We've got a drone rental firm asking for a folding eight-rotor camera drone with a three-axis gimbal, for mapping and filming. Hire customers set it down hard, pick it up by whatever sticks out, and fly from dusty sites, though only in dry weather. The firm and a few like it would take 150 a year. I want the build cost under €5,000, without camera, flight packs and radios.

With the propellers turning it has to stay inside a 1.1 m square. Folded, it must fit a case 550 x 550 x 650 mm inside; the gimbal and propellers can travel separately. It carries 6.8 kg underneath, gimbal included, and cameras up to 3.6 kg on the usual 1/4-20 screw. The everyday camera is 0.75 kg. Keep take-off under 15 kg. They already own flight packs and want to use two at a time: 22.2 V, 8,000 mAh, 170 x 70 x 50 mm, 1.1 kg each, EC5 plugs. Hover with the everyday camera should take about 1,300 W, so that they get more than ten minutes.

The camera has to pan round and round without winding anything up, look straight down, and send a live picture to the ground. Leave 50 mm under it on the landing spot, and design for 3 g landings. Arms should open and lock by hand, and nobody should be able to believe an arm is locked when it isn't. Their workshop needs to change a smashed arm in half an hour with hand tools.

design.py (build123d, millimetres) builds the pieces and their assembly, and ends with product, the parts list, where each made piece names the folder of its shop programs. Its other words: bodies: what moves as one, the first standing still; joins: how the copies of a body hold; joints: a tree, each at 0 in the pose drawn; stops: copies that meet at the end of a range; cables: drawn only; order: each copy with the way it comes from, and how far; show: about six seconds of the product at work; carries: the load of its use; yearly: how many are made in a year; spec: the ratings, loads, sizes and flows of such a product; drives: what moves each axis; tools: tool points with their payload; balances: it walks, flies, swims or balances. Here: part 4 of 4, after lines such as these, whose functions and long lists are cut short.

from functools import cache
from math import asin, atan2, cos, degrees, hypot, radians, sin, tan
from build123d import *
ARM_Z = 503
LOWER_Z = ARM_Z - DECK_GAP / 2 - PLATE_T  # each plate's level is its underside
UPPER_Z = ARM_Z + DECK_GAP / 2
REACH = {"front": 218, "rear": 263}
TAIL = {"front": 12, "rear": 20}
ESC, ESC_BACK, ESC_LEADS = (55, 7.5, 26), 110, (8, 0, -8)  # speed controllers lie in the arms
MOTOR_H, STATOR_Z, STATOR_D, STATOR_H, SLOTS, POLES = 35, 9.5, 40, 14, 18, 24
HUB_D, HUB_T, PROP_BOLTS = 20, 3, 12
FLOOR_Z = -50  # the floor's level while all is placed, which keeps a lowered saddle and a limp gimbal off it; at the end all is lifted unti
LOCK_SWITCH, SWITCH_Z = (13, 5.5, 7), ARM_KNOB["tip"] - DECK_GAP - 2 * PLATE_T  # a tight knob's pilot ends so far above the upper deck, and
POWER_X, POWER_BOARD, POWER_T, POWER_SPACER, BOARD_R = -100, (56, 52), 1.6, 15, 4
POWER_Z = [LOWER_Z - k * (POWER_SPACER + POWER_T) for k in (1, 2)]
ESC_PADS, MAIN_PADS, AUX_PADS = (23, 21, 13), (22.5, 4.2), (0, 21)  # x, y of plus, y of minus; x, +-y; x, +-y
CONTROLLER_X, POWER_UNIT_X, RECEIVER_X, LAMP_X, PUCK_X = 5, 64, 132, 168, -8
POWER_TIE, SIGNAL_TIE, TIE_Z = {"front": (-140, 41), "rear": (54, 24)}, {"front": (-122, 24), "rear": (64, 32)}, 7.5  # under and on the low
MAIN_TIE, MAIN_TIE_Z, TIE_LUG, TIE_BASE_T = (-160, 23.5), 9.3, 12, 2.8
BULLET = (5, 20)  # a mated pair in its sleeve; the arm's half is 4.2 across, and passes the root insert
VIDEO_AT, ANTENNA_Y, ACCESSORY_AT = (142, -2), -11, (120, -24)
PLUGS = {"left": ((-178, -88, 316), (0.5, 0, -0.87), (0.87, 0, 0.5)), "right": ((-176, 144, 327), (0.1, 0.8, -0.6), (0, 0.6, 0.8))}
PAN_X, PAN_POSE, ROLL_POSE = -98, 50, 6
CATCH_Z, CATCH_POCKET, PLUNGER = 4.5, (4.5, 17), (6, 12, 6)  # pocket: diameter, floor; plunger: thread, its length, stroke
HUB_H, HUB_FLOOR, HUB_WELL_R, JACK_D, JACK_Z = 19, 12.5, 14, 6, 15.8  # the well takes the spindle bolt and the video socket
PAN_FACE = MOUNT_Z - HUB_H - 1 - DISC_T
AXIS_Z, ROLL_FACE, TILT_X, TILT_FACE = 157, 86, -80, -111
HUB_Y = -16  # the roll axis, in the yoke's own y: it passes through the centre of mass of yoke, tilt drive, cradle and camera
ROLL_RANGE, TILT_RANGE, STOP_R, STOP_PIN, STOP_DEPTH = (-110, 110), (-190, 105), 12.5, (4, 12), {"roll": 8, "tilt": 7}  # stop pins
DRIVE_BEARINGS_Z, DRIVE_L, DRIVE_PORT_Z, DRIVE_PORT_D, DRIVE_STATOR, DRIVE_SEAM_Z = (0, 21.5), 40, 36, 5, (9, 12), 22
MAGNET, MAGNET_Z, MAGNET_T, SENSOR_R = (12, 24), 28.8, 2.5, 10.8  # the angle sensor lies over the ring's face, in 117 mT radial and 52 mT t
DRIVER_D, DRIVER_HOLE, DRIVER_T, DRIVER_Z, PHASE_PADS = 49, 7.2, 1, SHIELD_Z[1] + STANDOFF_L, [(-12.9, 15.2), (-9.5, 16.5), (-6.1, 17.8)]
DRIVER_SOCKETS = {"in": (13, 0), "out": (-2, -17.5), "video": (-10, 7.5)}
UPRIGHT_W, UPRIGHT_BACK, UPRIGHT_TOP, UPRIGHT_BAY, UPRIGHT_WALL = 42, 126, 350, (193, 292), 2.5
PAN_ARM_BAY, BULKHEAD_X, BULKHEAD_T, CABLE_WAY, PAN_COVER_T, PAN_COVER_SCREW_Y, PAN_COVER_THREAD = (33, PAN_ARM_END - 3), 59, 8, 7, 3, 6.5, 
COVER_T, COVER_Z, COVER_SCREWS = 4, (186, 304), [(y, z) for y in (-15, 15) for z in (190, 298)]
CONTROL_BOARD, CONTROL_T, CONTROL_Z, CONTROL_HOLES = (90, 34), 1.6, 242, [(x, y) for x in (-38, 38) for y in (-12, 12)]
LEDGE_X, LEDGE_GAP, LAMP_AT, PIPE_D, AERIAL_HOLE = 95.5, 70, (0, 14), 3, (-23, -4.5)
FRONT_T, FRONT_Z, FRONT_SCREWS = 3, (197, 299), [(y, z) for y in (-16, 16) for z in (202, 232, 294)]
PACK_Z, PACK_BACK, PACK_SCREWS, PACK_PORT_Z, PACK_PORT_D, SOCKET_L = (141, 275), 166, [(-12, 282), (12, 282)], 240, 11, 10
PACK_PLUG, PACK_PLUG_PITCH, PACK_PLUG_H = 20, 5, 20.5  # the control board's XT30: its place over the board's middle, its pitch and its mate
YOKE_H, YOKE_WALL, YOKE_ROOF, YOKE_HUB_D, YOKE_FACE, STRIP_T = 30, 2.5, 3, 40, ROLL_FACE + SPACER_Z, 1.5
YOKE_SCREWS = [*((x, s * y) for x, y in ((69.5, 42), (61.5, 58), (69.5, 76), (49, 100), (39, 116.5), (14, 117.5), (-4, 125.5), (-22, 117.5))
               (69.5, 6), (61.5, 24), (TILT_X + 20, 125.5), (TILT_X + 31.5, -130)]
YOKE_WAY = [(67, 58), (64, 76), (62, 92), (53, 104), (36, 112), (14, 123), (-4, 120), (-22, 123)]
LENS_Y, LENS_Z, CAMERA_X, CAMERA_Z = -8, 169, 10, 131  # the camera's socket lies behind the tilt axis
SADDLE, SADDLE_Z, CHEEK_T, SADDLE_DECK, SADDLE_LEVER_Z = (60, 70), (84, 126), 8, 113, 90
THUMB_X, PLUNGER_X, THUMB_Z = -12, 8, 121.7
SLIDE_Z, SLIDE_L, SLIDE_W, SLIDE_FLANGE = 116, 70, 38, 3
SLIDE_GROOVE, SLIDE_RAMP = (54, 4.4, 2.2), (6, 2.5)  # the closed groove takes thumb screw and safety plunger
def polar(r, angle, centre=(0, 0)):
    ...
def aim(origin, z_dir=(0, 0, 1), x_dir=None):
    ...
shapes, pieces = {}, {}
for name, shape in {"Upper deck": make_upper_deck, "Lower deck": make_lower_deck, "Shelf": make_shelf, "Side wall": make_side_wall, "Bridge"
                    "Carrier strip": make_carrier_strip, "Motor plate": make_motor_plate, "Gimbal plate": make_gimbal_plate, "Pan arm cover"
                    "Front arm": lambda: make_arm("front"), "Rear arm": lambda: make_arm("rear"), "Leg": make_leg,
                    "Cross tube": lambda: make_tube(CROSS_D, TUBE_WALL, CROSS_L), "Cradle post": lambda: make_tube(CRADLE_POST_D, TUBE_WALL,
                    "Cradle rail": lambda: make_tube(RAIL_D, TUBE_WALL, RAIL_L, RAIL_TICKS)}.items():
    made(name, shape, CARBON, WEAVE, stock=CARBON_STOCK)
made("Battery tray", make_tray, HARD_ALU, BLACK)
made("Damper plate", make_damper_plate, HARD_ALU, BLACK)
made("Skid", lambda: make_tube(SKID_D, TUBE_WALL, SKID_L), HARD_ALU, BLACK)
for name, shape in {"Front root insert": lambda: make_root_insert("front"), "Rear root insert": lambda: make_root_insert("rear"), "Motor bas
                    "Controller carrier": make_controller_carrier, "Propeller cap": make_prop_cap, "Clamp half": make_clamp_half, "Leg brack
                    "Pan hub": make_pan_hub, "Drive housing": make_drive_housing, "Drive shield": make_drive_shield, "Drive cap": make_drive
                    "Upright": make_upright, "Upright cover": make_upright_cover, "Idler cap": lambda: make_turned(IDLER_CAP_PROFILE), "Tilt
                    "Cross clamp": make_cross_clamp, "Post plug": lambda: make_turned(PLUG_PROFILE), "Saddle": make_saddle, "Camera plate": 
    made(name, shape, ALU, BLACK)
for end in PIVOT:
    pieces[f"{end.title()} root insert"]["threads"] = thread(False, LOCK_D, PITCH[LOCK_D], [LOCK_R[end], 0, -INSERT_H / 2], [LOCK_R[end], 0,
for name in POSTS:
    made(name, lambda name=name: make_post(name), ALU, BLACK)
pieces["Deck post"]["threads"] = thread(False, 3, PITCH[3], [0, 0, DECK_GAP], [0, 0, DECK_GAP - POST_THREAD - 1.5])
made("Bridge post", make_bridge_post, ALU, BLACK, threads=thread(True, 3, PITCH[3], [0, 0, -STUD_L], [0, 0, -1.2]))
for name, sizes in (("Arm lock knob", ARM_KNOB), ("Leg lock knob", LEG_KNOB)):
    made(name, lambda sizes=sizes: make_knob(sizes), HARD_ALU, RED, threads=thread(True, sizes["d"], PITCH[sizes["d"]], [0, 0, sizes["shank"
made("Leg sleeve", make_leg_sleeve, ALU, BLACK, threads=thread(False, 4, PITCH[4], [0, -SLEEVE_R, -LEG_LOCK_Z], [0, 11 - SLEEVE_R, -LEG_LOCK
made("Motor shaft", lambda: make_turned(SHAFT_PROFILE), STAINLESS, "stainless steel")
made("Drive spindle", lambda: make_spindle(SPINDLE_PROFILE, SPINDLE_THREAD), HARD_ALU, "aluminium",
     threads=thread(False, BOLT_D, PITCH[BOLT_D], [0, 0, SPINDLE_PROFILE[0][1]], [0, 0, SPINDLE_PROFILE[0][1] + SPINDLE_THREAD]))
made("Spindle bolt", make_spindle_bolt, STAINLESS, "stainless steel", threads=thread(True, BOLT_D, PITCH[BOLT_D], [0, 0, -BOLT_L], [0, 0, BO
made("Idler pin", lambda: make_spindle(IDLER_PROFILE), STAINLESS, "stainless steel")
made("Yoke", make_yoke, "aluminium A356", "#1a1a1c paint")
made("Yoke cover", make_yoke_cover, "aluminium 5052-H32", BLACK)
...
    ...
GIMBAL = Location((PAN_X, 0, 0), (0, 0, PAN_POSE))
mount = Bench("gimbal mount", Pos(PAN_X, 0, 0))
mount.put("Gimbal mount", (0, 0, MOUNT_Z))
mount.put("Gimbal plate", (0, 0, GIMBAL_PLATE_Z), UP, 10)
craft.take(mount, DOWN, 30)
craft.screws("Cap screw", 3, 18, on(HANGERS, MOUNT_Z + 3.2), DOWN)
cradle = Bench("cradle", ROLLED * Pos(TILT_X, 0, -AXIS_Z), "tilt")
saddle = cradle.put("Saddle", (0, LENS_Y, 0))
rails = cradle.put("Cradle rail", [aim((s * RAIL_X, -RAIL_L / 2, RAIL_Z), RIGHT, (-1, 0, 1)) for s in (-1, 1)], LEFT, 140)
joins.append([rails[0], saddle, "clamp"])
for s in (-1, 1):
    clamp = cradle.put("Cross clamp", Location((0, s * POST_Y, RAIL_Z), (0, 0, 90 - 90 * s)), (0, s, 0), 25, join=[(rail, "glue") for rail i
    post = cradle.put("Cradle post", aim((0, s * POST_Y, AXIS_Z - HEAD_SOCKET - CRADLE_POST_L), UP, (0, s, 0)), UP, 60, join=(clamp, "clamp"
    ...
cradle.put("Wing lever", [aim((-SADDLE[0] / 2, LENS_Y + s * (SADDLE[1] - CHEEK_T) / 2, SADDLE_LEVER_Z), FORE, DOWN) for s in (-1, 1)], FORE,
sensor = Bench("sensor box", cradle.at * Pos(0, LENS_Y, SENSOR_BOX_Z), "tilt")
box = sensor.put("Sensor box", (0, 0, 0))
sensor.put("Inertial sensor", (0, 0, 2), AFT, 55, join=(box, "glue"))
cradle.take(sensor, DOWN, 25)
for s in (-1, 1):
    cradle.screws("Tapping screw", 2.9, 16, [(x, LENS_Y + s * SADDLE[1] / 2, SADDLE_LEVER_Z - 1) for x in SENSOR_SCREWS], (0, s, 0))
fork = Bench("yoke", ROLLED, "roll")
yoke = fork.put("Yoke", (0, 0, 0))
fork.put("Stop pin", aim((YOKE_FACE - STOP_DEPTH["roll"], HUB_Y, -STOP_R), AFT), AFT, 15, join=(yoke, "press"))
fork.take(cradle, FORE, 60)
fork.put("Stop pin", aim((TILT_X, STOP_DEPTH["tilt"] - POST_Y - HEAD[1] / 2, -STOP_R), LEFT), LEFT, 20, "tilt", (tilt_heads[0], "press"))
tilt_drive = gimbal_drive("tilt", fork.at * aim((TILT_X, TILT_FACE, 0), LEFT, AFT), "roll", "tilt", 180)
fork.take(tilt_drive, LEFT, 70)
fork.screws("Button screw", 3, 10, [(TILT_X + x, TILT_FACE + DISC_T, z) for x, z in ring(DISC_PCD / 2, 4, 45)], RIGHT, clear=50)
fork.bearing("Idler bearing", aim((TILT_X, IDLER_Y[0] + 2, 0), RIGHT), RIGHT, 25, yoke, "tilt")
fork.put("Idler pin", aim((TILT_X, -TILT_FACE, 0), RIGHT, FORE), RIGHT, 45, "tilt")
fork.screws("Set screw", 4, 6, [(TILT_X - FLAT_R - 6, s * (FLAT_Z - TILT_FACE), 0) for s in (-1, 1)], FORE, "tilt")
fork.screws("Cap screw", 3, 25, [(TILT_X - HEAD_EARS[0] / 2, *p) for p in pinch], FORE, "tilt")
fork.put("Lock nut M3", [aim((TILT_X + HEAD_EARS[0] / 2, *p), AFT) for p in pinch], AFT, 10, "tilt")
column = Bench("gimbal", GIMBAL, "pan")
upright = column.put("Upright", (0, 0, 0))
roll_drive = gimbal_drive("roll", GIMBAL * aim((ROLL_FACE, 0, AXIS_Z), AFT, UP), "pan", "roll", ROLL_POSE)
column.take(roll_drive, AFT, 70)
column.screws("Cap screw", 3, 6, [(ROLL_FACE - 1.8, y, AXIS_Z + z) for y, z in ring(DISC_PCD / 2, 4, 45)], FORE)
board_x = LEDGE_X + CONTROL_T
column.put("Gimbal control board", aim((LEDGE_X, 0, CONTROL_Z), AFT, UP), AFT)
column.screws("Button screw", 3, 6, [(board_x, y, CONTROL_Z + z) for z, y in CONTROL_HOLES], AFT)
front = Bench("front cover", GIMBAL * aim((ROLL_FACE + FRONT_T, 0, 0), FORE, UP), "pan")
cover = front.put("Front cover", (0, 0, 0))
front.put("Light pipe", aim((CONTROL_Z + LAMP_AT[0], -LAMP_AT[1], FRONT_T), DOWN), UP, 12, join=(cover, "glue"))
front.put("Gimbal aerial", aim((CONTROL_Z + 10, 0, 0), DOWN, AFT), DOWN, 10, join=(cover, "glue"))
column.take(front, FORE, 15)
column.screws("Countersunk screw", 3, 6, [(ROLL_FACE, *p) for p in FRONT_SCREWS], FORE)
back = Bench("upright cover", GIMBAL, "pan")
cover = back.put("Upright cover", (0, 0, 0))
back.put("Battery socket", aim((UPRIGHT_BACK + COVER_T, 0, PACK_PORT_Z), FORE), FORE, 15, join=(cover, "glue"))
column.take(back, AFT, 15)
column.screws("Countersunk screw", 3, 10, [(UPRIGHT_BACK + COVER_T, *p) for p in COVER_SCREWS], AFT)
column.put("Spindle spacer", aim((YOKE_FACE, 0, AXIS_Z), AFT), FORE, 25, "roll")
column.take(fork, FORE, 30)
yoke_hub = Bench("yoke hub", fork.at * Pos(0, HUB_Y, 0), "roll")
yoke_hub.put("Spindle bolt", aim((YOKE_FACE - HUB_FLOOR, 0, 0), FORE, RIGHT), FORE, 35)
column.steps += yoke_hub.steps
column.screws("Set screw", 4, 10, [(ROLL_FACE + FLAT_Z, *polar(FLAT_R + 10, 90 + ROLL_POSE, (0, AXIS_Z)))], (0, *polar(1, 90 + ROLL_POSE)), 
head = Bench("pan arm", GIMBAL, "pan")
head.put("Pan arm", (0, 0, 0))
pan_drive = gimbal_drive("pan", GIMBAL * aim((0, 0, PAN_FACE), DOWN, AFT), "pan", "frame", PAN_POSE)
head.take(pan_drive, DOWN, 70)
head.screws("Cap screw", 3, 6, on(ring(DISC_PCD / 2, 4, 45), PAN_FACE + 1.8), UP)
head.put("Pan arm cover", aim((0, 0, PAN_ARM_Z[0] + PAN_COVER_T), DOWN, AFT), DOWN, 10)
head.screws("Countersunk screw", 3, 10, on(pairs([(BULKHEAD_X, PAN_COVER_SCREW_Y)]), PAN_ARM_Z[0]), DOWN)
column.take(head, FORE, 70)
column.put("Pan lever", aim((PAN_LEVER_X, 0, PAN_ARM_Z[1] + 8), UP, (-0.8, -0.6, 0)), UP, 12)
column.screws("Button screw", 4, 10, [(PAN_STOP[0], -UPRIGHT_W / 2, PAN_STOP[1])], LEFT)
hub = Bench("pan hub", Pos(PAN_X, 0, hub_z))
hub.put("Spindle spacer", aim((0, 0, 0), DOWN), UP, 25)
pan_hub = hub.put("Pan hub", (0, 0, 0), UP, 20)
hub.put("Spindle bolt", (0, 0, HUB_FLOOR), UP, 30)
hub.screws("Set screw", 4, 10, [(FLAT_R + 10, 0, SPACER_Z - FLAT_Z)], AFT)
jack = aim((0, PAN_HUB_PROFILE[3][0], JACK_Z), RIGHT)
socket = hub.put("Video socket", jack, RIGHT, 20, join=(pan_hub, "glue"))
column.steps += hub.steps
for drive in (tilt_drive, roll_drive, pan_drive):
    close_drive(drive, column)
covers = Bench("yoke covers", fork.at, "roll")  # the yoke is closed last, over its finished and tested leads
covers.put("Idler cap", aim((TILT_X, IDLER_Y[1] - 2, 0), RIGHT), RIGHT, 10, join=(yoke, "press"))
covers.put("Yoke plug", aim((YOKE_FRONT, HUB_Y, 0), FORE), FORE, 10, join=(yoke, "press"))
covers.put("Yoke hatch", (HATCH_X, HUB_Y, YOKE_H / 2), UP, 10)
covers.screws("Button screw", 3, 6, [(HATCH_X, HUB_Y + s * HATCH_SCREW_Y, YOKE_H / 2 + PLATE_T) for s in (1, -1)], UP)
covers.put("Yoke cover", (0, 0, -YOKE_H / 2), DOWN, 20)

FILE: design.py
covers.screws("Button screw", 2.5, 6, on(YOKE_SCREWS, -YOKE_H / 2), DOWN)
column.steps += covers.steps
craft.take(column, None, path=[[0, -76, 0], [-400, 0, 0]])
release = Bench("quick release", hub.at)
release.put("Safety plunger", aim((-CATCH_POCKET[1] - 0.5 - sum(PLUNGER[1:]), 0, HUB_H + CATCH_Z), FORE, DOWN), FORE, 25)
release.put("Mount thumb screw", aim((CATCH_POCKET[1] + 16, 0, HUB_H + CATCH_Z), AFT), path=[[14.5, 0, 0], [0, -200, 0]])
release.put("Video plug", jack, RIGHT, 15, join=(socket, "press"))
craft.steps += release.steps

for side, (at, way, across) in PLUGS.items():
    craft.put("Battery plug", aim(at, way, across), DOWN, 20, side + " plug")
    joints.append({"name": side + " plug", "type": "ball", "on": "frame", "moves": side + " plug", "at": at, "axis": xyz(Vector(way).normalized()), "slack": True})

load = Bench("battery", GIMBAL, "pan")
load.put("Gimbal battery", (0, 0, 0), AFT, 20)
load.put("Battery thumb screw", [aim((UPRIGHT_BACK + COVER_T + 4, *p), AFT) for p in PACK_SCREWS], AFT, 12)
camera = Bench("camera", cradle.at * Pos(0, LENS_Y, 0), "tilt")
camera.step([camera.place("Camera", (CAMERA_X, 0, CAMERA_Z)), camera.place("Lens", aim((CAMERA_X - 22, 0, LENS_Z), FORE)), camera.place("Lens glass", aim((CAMERA_X - 68, 0, LENS_Z), FORE))], None)
camera_plate = camera.put("Camera plate", (0, 0, 0), DOWN, 15)
camera.put("Camera screw", aim((CAMERA_X, 0, CAMERA_Z - 4), DOWN), DOWN, 25)
payload = Bench("payload", camera.at, "tilt")
payload.take(camera, FORE, 110)
payload.put("Safety plunger", aim((PLUNGER_X, -SADDLE[1] / 2, THUMB_Z), LEFT, AFT), LEFT, 22)
payload.put("Plate thumb screw", aim((THUMB_X, SLIDE_GROOVE[2] - SLIDE_W / 2 - 20, THUMB_Z), LEFT), LEFT, 22)
craft.steps += load.steps + payload.steps
joints += [{"name": "pan", "type": "hinge", "on": "frame", "moves": "pan", "at": [PAN_X, 0, PAN_FACE], "axis": UP},
           {"name": "roll", "type": "hinge", "on": "pan", "moves": "roll", "at": fork.point((ROLL_FACE, HUB_Y, 0)), "axis": fork.way(AFT), "range": [end - ROLL_POSE for end in ROLL_RANGE]},
           {"name": "tilt", "type": "hinge", "on": "roll", "moves": "tilt", "at": fork.point((TILT_X, 0, 0)), "axis": fork.way(RIGHT), "range": TILT_RANGE}]

# ---------------------------------------------------------------- propellers last; the radios stand by
for arm in arms:
    for rotor, level in zip(arm.rotors, ("Upper", "Lower")):
        bell = Bench(rotor.name, rotor.at, rotor.body)
        bell.put(level + " propeller", (0, 0, MOTOR_H) if level == "Upper" else aim((0, 0, MOTOR_H + HUB_T), DOWN, AFT), UP, 20)
        bell.put("Propeller cap", (0, 0, MOTOR_H + HUB_T), UP, 10)
        bell.screws("Button screw", 3, 10, [(s * PROP_BOLTS / 2, 0, MOTOR_H + HUB_T + 2) for s in (-1, 1)], UP)
        craft.steps += bell.steps
PILOT_AT, OPERATOR_AT = Location((-419, -262, FLOOR_Z), (0, 0, 4)), Location((22, -416, FLOOR_Z), (0, 0, -25))
for name, at, more in (("Pilot radio", PILOT_AT, {"Pilot radio display": aim((0, -1, 31), LEFT, AFT)}), ("Gimbal radio", OPERATOR_AT, {})):
    radio = Bench(name.lower(), at, name.lower())
    radio.step([radio.place(piece, spot) for piece, spot in {name: Location(), name + " fittings": Location(), **more}.items()], LEFT, 60)
    joints.append({"name": radio.body, "type": "slide", "on": "frame", "moves": radio.body, "at": radio.point((0, 0, 0)), "axis": LEFT, "range": [0, 300], "loose": True})
    craft.steps += radio.steps

# ---------------------------------------------------------------- wiring
# 22.2 V rail: two 6S 8000 mAh 35C packs (not fitted) > EC5 plugs > 10 AWG leads > one power board each, the boards linked in parallel.
#   The upper board feeds the four upper speed controllers and the lower board the four lower ones, by 14 AWG pairs; each motor's three 16 AWG phase leads plug in at the arm's mouth.
#   The boards' leads are soldered on before the boards are stacked. Each arm plugs in between the decks; plus and minus have bullets of opposite gender.
#   The motors' current has no fuse, as on any such aircraft. Each board has one tap behind a 10 A fuse: the upper for the power unit alone, the lower for video transmitter and accessory socket.
# 5 V rail, 3 A: power unit > flight controller > receiver, status lamp and satellite puck. Eight twisted pairs carry the throttle signals.
# 14.4 V rail (16.8 V charged), 4 A: gimbal battery > keyed socket > 7 A fuse and surge clamp on the control board > one harness to the pan driver, and one through roll and tilt drivers to the inertial sensor.
#   Each board makes its 3.3 V with a step-down converter, and each driver reads its own encoder magnet. The harnesses in the upright have six ways: power, CAN and a screened video pair.
#   Each sensor is trimmed for its oval field, and each drive is turned once on the bench to store what error is left.
#   Every CAN node runs from a crystal. The bus ends in 120 ohms at the pan driver, whose solder jumper alone is closed, and at the inertial sensor.
# Video: camera > idler pin > yoke > roll spindle > video socket of the roll driver > harness > control board > harness > video socket of the pan driver > slip ring > jack in the pan hub > video transmitter.
#   Every harness is finished and tested first. Its plug for an out or video socket is 5.4 x 1.3 at most, and passes spindle, bolt and board; the rest is laid into open channels and ports.
# Arm locks: four switches in series > flight controller, which reads them only before it starts the motors.
# There is no stop button: a stick command disarms the motors, and pulling both plugs isolates the craft.
LIVE, RETURN, SIGNAL = "#e0452e rubber", "black rubber", ("#c8861e plastic", "#5a3418 plastic")
# Each arm's four power leads run two by two through their bullets, and then in a braided sleeve round a loop, which pays out as the arm folds, and down through the deck to their tie
BULLETS_AT = {"front": ((-172, 54), -115), "rear": ((143, 20), -125)}  # middle and heading
SLACK = {"front": [(-178, 26, 503), (-167, 12, 503), (-153, 20, 501), (-156, 37, 492), (-155, 42, 480)], "rear": [(124, 7, 505), (112, 14, 504), (113, 30, 501), (107, 42, 490), (97, 41, 478)]}


def strand(path, across, up):
    """The points of a lead that runs so far to the right of a path and above it."""
    points = [Vector(p) for p in path]
    runs = [(after - before).normalized() for before, after in zip(points[:1] + points, points[1:] + points[-1:])]
    rights = [run.cross(Vector(UP)).normalized() for run in runs]
    return [tuple(p + right * across + right.cross(run) * up) for p, run, right in zip(points, runs, rights)]


leads = Bench("arm leads")
for arm in arms:
    end, s = arm.end, arm.side
    esc, (middle, heading), (tie_x, tie_y) = REACH[end] - ESC_BACK - ESC[0] / 2, BULLETS_AT[end], POWER_TIE[end]
    sided = lambda points: [(x, s * y, z) for x, y, z in points]
    straight = sided(on([polar(along, heading, middle) for along in (-BULLET[1], -BULLET[1] / 2, BULLET[1] / 2, BULLET[1] / 2 + 4)], ARM_Z + 1))
    loop = sided(SLACK[end] + [(tie_x + along, tie_y, LOWER_Z - TIE_Z) for along in ((-6, 3) if end == "front" else (14, -3))])
    cable(8.3, "#141416 fabric", craft.route(*loop))
    for level, (lane, board) in enumerate(zip((1, -1), POWER_Z)):
        inside = lambda z: arm.route((esc, lane * 7.2, z), (0, lane * 7.2, z), (-TAIL[end] - 1, lane * 7.2, z))
        for k, (finish, pad) in enumerate(zip((LIVE, RETURN), ESC_PADS[1:])):
            top, plugged = board + POWER_T + 1.7, strand(straight, 2.8 * lane, 2.8 - 5.6 * k)
            leads.put("Bullet connector", aim(plugged[1], Vector(plugged[2]) - Vector(plugged[1])), UP, 40)
            if end == "front":
                way = [(-126 - 3 * k, s * (34 - 3 * level), top + 2 + 5 * level), (POWER_X - ESC_PADS[0], s * pad, top)]
            else:
                way = [(15, s * (pad + 4), top), (-50, s * (pad + 5), top), (POWER_X + ESC_PADS[0], s * pad, top)]
            cable(3.2, finish, inside(3 - 7 * k) + craft.route(*plugged[:2]))
            cable(3.2, finish, craft.route(*plugged[2:], *strand(loop, 1.62 * lane, 1.62 - 3.24 * k), *way))
        y, z = s * (3 + 3 * level + 6 * (end == "rear")), 489 + 6 * level + 12 * (end == "rear")
        for k, finish in enumerate(SIGNAL):  # a twisted pair, its slack laid beside the flight controller
            twist = lambda start, step: [(start + step * n, *polar(1.6, 90 * (n + level) + 180 * k, (s * 26, z))) for n in range(11)]
            tied = lambda along: (SIGNAL_TIE[end][0] + along, s * (SIGNAL_TIE[end][1] + 1.6 * k - 0.8), deck_floor + TIE_Z + 0.8 * lane)
            slack = strand([(*p[:2], ARM_Z + 9) for p in (straight[1], *loop[:2 if end == "front" else 3])], 1.6 * lane, 1.6 * k)
            if end == "front":
                way = [*slack, (-146, s * (14 + 1.5 * lane), 507 + 2 * k), tied(-7), tied(8), *twist(-80, 10), (34, s * 25, z + 8), (30, y + s * 9, 510 + 2 * k), (10, y + s * 3, 509 + 2 * k),
                       (-36, y, 510 + 2 * k), (-50, y, 501)]
            else:
                way = [*slack, (99, s * (41 + 1.5 * lane), 502 + 2 * k), tied(10), tied(-8), *twist(28, -10), (-84, s * (20 + k), z - 1), (-82, y - s * k, z - 4), (-60, y, 494 + 2 * k)]
            cable(1.5, finish, inside(9 + 2 * k) + craft.route(*way, (-36, y, 489 + 2 * k), (CONTROLLER_X - 18, y, 489 + 2 * k)))
craft.steps[arms_on:arms_on] = leads.steps[::-1]
for (side, (at, way, across)), board, s in zip(PLUGS.items(), POWER_Z, (-1, 1)):
    for k, finish in ((1, LIVE), (-1, RETURN)):
        mouth, top = Vector(at) + Vector(across) * 5 * k, board + POWER_T + 2.8
        tied = [(MAIN_TIE[0] + 2.8 * k, s * (MAIN_TIE[1] + along), LOWER_Z - MAIN_TIE_Z) for along in (-5, 6)]
        hang = [(-176 + 6 * k, -72, 440), (-190 + 7 * k, -88, 375)] if s < 0 else [(-168 + 4 * k, 66, 443), (-178 + 4 * k, 100 + 3 * k, 385)]
        cable(5.5, finish, craft.route((POWER_X - MAIN_PADS[0], -k * MAIN_PADS[1], top), (-138, s - k * MAIN_PADS[1], top), *tied, *hang)
              + [(side + " plug", mouth - Vector(way) * back) for back in (16, 0)])
for k, finish in ((1, LIVE), (-1, RETURN)):
    x, top = POWER_X + MAIN_PADS[0], POWER_Z[0] + POWER_T + 1
    cable(4, finish, craft.route((x, -k * MAIN_PADS[1], POWER_Z[0]), (x, -k * MAIN_PADS[1], POWER_Z[1] + POWER_T)))
    cable(1.8, finish, craft.route((POWER_X, k * AUX_PADS[1], top), (POWER_X + 3, k * 13, top + 3), (-80, k * 10, 474), (10, k * 9, 474), (32, k * 9, 484), (POWER_UNIT_X - 19.75, k * 9, 489)))
    cable(2.4, finish, craft.route((POWER_X, k * AUX_PADS[1], top - 16.6), (POWER_X + 4, k * 15, top - 11), (-80, k * 13, 458), (-52, k * 3 - 12, 462), (5, k * 2 - 11, 472), (34, k * 2 - 11, 483), (48, k * 2 - 22, 496), (76, k * 2 - 30, 511),
                                   (98, k * 2 - 29, 518), (ACCESSORY_AT[0] - 11, ACCESSORY_AT[1] + k * 3, UPPER_Z - 4)))
    cable(1.8, finish, craft.route((POWER_X, k * AUX_PADS[1], top - 16.6), (POWER_X + 3, k * 13, top - 14), (-80, k * 9, 456), (40, k * 2 - 10, 436), (84, k * 2 - 10, 426), (102, k * 2 - 10, 416), (VIDEO_AT[0] - 26, k * 2 - 10, 412)))
cable(2.5, RETURN, craft.route((POWER_UNIT_X - 19.75, 0, 490), (CONTROLLER_X + 18, 0, 490)))
cable(2, RETURN, craft.route((RECEIVER_X - 23.5, 5, 492), (85, 5, 499), (48, 5, 499), (CONTROLLER_X + 18, 5, 493)))
cable(2, RETURN, craft.route((LAMP_X - 12.5, -9, 477), (140, -9, 476), (116, -10, 474), (90, -10, 474), (40, -12.5, 476), (30, -12.5, 484), (CONTROLLER_X + 18, -11, 489)))
cable(3, RETURN, craft.route((PUCK_X - 30, 0, 576), (-60, 0, 575), (-74, 0, 562), (-60, 2, 542), (-20, 8, 530), (22, 10, 530), (36, 10, 521), (39, 10, 502), (CONTROLLER_X + 18, 10, 491)))
for end, s, switch in lock_switches:  # their leads lie on the upper deck, and go down through a slot to the flight controller
    if end == "front":
        over, drop = [(-197, 98), (-186, 72), (-150, 22), (-74, 13)], [(-20, 527.5), (-13, 521), (-12, 510), (-12, 501.5)]
    else:
        over, drop = [(172, 80), (146, 64), (86, 63), (76, 48), (72, 24), (24, 20)], [(4, 527.5), (-3, 521), (-4, 510), (-4, 501.5)]
    cable(1.5, RETURN, switch.route((3 - LOCK_SWITCH[0], 0, 9.5), (-15, 0, 5), (-19, 0, 2.2), (-24, 0, 2), (-27, 0, 1))
          + craft.route(*on([(x, s * y) for x, y in over], deck_top + 1), *[(x, s * 13, z) for x, z in drop]))
for s in (1, -1):  # the receiver's aerials
    cable(1, RETURN, craft.route((RECEIVER_X + 23.5, s * 8, 490), (168, s * 22, 490), (178, s * 34, 482), (186, s * 40, 455)))
cable(2.5, RETURN, hub.route((0, 43, JACK_Z), (3, 52, JACK_Z), (20, 53, JACK_Z + 6)) + craft.route((-62, 34, 396), (-56, 8, 408), (-46, -7, 414.2), (-22, -9, 414.4), (10, -12, 412), (VIDEO_AT[0] - 26, -2, 411)))
cable(1.5, RETURN, [("frame", pan_drive.point((0, 0, MAGNET_Z + MAGNET_T - 17)))] + hub.route((0, 0, HUB_FLOOR), (0, 0.5, HUB_FLOOR + 6), (0, 5, HUB_FLOOR + 9), (0, 10, JACK_Z + 2), (0, HUB_WELL_R, JACK_Z)))
socket_of = lambda drive, name: drive.route((*DRIVER_SOCKETS[name], DRIVER_Z + DRIVER_T + 1))
port_of = lambda drive: drive.route((22, 0, DRIVE_PORT_Z), (29, 0, DRIVE_PORT_Z))


def through_board(drive, name, y):
    """From a driver's socket, over the board and down through its middle."""
    sx, sy = DRIVER_SOCKETS[name]
    return socket_of(drive, name) + drive.route((sx / 2.5, sy / 2.5 + y, DRIVE_PORT_Z + 0.5), (0, y, DRIVER_Z))


cable(1.5, RETURN, socket_of(pan_drive, "video") + pan_drive.route((-5, 1.5, DRIVE_PORT_Z + 1.8), (0, 0, MAGNET_Z + MAGNET_T + 6)))
cable(3.5, RETURN, socket_of(pan_drive, "in") + port_of(pan_drive) + column.route((50, 0, 313), (BULKHEAD_X + 8, 0, 313.2), (100, 3, 331), (128, 4, 336), (139, 2, 325), (128, 0, 314), (118, 0, 304), (116, 0, 292), (110, 0, 277),
                                                                                   (board_x, 0, 273)))  # its loop in the pan arm pays out as the upright slides aft
cable(3.5, RETURN, socket_of(roll_drive, "in") + port_of(roll_drive) + column.route((ROLL_FACE + DRIVE_PORT_Z, 0, 194), (112, 0, 207), (board_x, 0, 209)))
socket_x, plug_z = UPRIGHT_BACK + COVER_T - SOCKET_L, CONTROL_Z + PACK_PLUG
for side, finish in ((-1, LIVE), (1, RETURN)):  # the battery's leads lie in a loop, so that they are plugged in with the cover off
    y = side * PACK_PLUG_PITCH / 2
    loop = [(x, side * out, z) for x, out, z in ((117, 2.5, 239), (113.5, 3.5, 232), (116, 8, 223), (122, 14, 224), (124, 15, 238), (124, 14.5, 254), (124, 8.5, 261))]
    cable(2, finish, column.route((socket_x, y, PACK_PORT_Z), *loop, (board_x + PACK_PLUG_H, y, plug_z), (board_x, y, plug_z)))
aerial_y, aerial_z = -AERIAL_HOLE[1], CONTROL_Z + AERIAL_HOLE[0]
cable(1.2, RETURN, column.route((board_x + 13, -7, 221), (110, -1, aerial_z), (104, aerial_y, aerial_z), (LEDGE_X - 1, aerial_y, aerial_z), (91, 2, aerial_z + 5), (ROLL_FACE + FRONT_T + 1.2, 0, CONTROL_Z - 10)))
hub_way = lambda y: [(x, HUB_Y + y * k, 0) for x, k in ((90, 1), (64, 1))] + [(59, HUB_Y + y / abs(y) * 12, 0), (65.5, HUB_Y + y / abs(y) * 32, 0)]
duct = [(TILT_X + x, y, z) for x, y, z in ((49.5, -122, 0), (42, -124.6, 0), (39, -132, 0), (39, -136.5, 0), (36, -144, 0))]
cable(3.5, RETURN, through_board(roll_drive, "out", 1.2) + fork.route(*hub_way(-1.2), *[(x, -y, 0) for x, y in YOKE_WAY], *duct) + port_of(tilt_drive)[::-1] + socket_of(tilt_drive, "in"))
cable(3, RETURN, through_board(tilt_drive, "out", 0) + cradle.route((0, -110, AXIS_Z), (0, -84, AXIS_Z), (12, -70, 152), (36, -62, 125), (46, -40, 96), (40, -16, 87), (20, -12, 86)))
cable(2, RETURN, through_board(roll_drive, "video", -1.7) + fork.route(*hub_way(1.7), (66.5, 24, -2), (64, 42, -4), *on(YOKE_WAY, -5), (TILT_X + 20, 120.5, -5), (TILT_X + 10, 122, -2), (TILT_X + 1, 117, 0))
      + cradle.route((0, 104, AXIS_Z), (0, 86, AXIS_Z), (10, 78.5, 160), (36, 78, 172), (48, 64, 176), (CAMERA_X + 25, 56, 176)))

# ---------------------------------------------------------------- all is placed, and is lifted until the skids stand on z = 0
def lifted(p):
    return xyz(Vector(p) - Vector(0, 0, FLOOR_Z))


places = {piece: [Pos(0, 0, -FLOOR_Z) * at for at in spots] for piece, spots in places.items()}
for joint in joints:
    joint["at"] = lifted(joint["at"])
for lead in cables:
    lead["through"] = [[body, lifted(p), way] for body, p, way in lead["through"]]


@cache
def shape_of(piece):
    return shapes[piece]()


def copies(piece):
    return [place * shape_of(piece) for place in places[piece]]


if __name__ == "__main__":
    assembly = Compound(children=[
        *copies("Shelf"),  # Shelf
        *copies("Battery tray"),  # Battery tray
        *copies("Shelf post"),  # Shelf post
        *copies("Battery strap"),  # Battery strap
        *copies("Leg sleeve"),  # Leg sleeve
        *copies("Leg"),  # Leg
        *copies("Button screw M3x35"),  # Button screw M3x35
        *copies("Lock nut M3"),  # Lock nut M3
        *copies("Leg washer"),  # Leg washer
        *copies("Tee"),  # Tee
        *copies("Skid"),  # Skid
        *copies("Washer M2.5"),  # Washer M2.5
        *copies("Cap screw M2.5x35"),  # Cap screw M2.5x35
        *copies("Lock nut M2.5"),  # Lock nut M2.5
        *copies("Front skid cap"),  # Front skid cap
        *copies("Rear skid cap"),  # Rear skid cap
        *copies("Leg bracket"),  # Leg bracket
        *copies("Button screw M4x25"),  # Button screw M4x25
        *copies("Leg lock knob"),  # Leg lock knob
        *copies("Button screw M3x10"),  # Button screw M3x10
        *copies("Clamp half"),  # Clamp half
        *copies("Cross tube"),  # Cross tube
        *copies("Carrier strip"),  # Carrier strip
        *copies("Cap screw M3x45"),  # Cap screw M3x45
        *copies("Isolator"),  # Isolator
        *copies("Damper plate"),  # Damper plate
        *copies("Gimbal post"),  # Gimbal post
        *copies("Video transmitter"),  # Video transmitter
        *copies("Video antenna"),  # Video antenna
        *copies("Side wall"),  # Side wall
        *copies("Lower deck"),  # Lower deck
        *copies("Cap screw M3x40"),  # Cap screw M3x40
        *copies("Power board spacer"),  # Power board spacer
        *copies("Power board"),  # Power board
        *copies("Deck post"),  # Deck post
        *copies("Arm stop"),  # Arm stop
        *copies("Pivot post"),  # Pivot post
        *copies("Cap screw M4x10"),  # Cap screw M4x10
        *copies("Flight controller"),  # Flight controller
        *copies("Power unit"),  # Power unit
        *copies("Receiver"),  # Receiver
        *copies("Power lead tie"),  # Power lead tie
        *copies("Cable tie"),  # Cable tie
        *copies("Main lead tie"),  # Main lead tie
        *copies("Status lamp"),  # Status lamp
        *copies("Pivot washer"),  # Pivot washer
        *copies("Front arm"),  # Front arm
        *copies("Front root insert"),  # Front root insert
        *copies("Knob keeper"),  # Knob keeper
        *copies("Tail trim"),  # Tail trim
        *copies("Controller carrier"),  # Controller carrier
        *copies("Lock washer"),  # Lock washer
        *copies("Speed controller"),  # Speed controller
        *copies("Phase socket"),  # Phase socket
        *copies("Motor base"),  # Motor base
        *copies("Motor bearing outer"),  # Motor bearing outer
        *copies("Motor bearing inner"),  # Motor bearing inner
        *copies("Motor grommet"),  # Motor grommet
        *copies("Wound stator"),  # Wound stator
        *copies("Motor bell"),  # Motor bell
        *copies("Motor shaft"),  # Motor shaft
        *copies("Set screw M2.5x6"),  # Set screw M2.5x6
        *copies("Magnet ring"),  # Magnet ring
        *copies("Clip shim"),  # Clip shim
        *copies("E-clip"),  # E-clip
        *copies("Motor plate"),  # Motor plate
        *copies("Cap screw M3x6"),  # Cap screw M3x6
        *copies("Short post"),  # Short post
        *copies("Cap screw M3x10"),  # Cap screw M3x10
        *copies("Phase plug"),  # Phase plug
        *copies("Rear arm"),  # Rear arm
        *copies("Rear root insert"),  # Rear root insert
        *copies("Upper deck"),  # Upper deck
        *copies("Accessory plug"),  # Accessory plug
        *copies("Lock bush"),  # Lock bush
        *copies("Switch cap"),  # Switch cap
        *copies("Lock switch"),  # Lock switch
        *copies("Bridge post"),  # Bridge post
        *copies("Bridge"),  # Bridge
        *copies("Satellite puck"),  # Satellite puck
        *copies("Arm lock knob"),  # Arm lock knob
        *copies("Gimbal mount"),  # Gimbal mount
        *copies("Gimbal plate"),  # Gimbal plate
        *copies("Cap screw M3x18"),  # Cap screw M3x18
        *copies("Saddle"),  # Saddle
        *copies("Cradle rail"),  # Cradle rail
        *copies("Cross clamp"),  # Cross clamp
        *copies("Cradle post"),  # Cradle post
        *copies("Tilt head"),  # Tilt head
        *copies("Head grommet"),  # Head grommet
        *copies("Post plug"),  # Post plug
        *copies("Cam lever"),  # Cam lever
        *copies("Wing lever"),  # Wing lever
        *copies("Sensor box"),  # Sensor box
        *copies("Inertial sensor"),  # Inertial sensor
        *copies("Tapping screw 2.9x16"),  # Tapping screw 2.9x16
        *copies("Yoke"),  # Yoke
        *copies("Stop pin"),  # Stop pin
        *copies("Drive housing"),  # Drive housing
        *copies("Gimbal bearing outer"),  # Gimbal bearing outer
        *copies("Gimbal bearing inner"),  # Gimbal bearing inner
        *copies("Drive stator"),  # Drive stator
        *copies("Drive spindle"),  # Drive spindle
        *copies("Drive rotor"),  # Drive rotor
        *copies("Wave washer"),  # Wave washer
        *copies("Drive shield"),  # Drive shield
        *copies("Shield grommet"),  # Shield grommet
        *copies("Drive grommet"),  # Drive grommet
        *copies("Encoder magnet"),  # Encoder magnet
        *copies("Board standoff"),  # Board standoff
        *copies("Gimbal driver board"),  # Gimbal driver board
        *copies("Idler bearing outer"),  # Idler bearing outer
        *copies("Idler bearing inner"),  # Idler bearing inner
        *copies("Idler pin"),  # Idler pin
        *copies("Set screw M4x6"),  # Set screw M4x6
        *copies("Cap screw M3x25"),  # Cap screw M3x25
        *copies("Upright"),  # Upright
        *copies("Gimbal control board"),  # Gimbal control board
        *copies("Button screw M3x6"),  # Button screw M3x6
        *copies("Front cover"),  # Front cover
        *copies("Light pipe"),  # Light pipe
        *copies("Gimbal aerial"),  # Gimbal aerial
        *copies("Countersunk screw M3x6"),  # Countersunk screw M3x6
        *copies("Upright cover"),  # Upright cover
        *copies("Battery socket"),  # Battery socket
        *copies("Countersunk screw M3x10"),  # Countersunk screw M3x10
        *copies("Spindle spacer"),  # Spindle spacer
        *copies("Spindle bolt"),  # Spindle bolt
        *copies("Pan arm"),  # Pan arm
        *copies("Slip ring"),  # Slip ring
        *copies("Slip ring rotor"),  # Slip ring rotor
        *copies("Slip ring bush"),  # Slip ring bush
        *copies("Pan arm cover"),  # Pan arm cover
        *copies("Pan lever"),  # Pan lever
        *copies("Button screw M4x10"),  # Button screw M4x10
        *copies("Pan hub"),  # Pan hub
        *copies("Set screw M4x10"),  # Set screw M4x10
        *copies("Video socket"),  # Video socket
        *copies("Drive cap"),  # Drive cap
        *copies("Idler cap"),  # Idler cap
        *copies("Yoke plug"),  # Yoke plug
        *copies("Yoke hatch"),  # Yoke hatch
        *copies("Yoke cover"),  # Yoke cover
        *copies("Button screw M2.5x6"),  # Button screw M2.5x6
        *copies("Safety plunger"),  # Safety plunger
        *copies("Mount thumb screw"),  # Mount thumb screw
        *copies("Video plug"),  # Video plug
        *copies("Battery plug"),  # Battery plug
        *copies("Gimbal battery"),  # Gimbal battery
        *copies("Battery thumb screw"),  # Battery thumb screw
        *copies("Camera"),  # Camera
        *copies("Lens"),  # Lens
        *copies("Lens glass"),  # Lens glass
        *copies("Camera plate"),  # Camera plate
        *copies("Camera screw"),  # Camera screw
        *copies("Plate thumb screw"),  # Plate thumb screw
        *copies("Upper propeller"),  # Upper propeller
        *copies("Propeller cap"),  # Propeller cap
        *copies("Lower propeller"),  # Lower propeller
        *copies("Pilot radio"),  # Pilot radio
        *copies("Pilot radio fittings"),  # Pilot radio fittings
        *copies("Pilot radio display"),  # Pilot radio display
        *copies("Gimbal radio"),  # Gimbal radio
        *copies("Gimbal radio fittings"),  # Gimbal radio fittings
        *copies("Bullet connector"),  # Bullet connector
    ])

HOME = next(joint["range"][1] for joint in joints if joint["name"] == "rear left lock")
SPIN = lambda turns: {rotor.body: s * 360 * turns for arm in arms for rotor, s in zip(arm.rotors, (1, -1))}
product = {
    "name": "Folding coaxial octocopter with three-axis camera gimbal",
    "yearly": 150,
    "pieces": pieces,
    "bodies": bodies,
    "joins": joins,
    "joints": joints,
    "stops": stops,
    "drives": drives,
    # A payload is balanced in tilt, roll and pan; 3.6 kg takes the pan slide's 43 mm, with the carrier in its aft place
    # In flight, with both packs, the centre of mass lies about 40 ahead of the rotors' middle, and the front rotors carry 1.13 times their share
    "tools": [{"on": camera_plate, "at": lifted(fork.point((TILT_X, HUB_Y, 0))), "payload_kg": 3.6}],
    "balances": True,
    "cables": cables,
    "order": craft.steps,
    "carries": [{"on": ["Gimbal mount-1"], "newtons": 67}],  # 6.8 kg of payload
    "spec": {"grams": 8000, "volts": 22.2, "watts": 1300, "mates": [["Camera screw-1", "1/4-20"]], "loads": [{"on": camera_plate, "newtons": 35}]},
    "show": [{"move": {"rear left fold": SWING_IN}, "seconds": 0.7},
             {"move": {"rear left lock": HOME}, "seconds": 0.6},
             {"move": {**SPIN(2.125), "pan": -PAN_POSE, "roll": -ROLL_POSE}, "seconds": 1.2},
             {"move": {**SPIN(6.25), "tilt": -120}, "seconds": 1.3, "steady": True},
             {"move": {**SPIN(10.375), "pan": 60, "roll": 25, "tilt": -30}, "seconds": 1.3, "steady": True},
             {"move": {**SPIN(14.625), "pan": -120, "roll": -25, "tilt": 45}, "seconds": 1.3, "steady": True},
             {"move": {**SPIN(16), "pan": 0, "roll": 0, "tilt": 0}, "seconds": 1.2}],
}
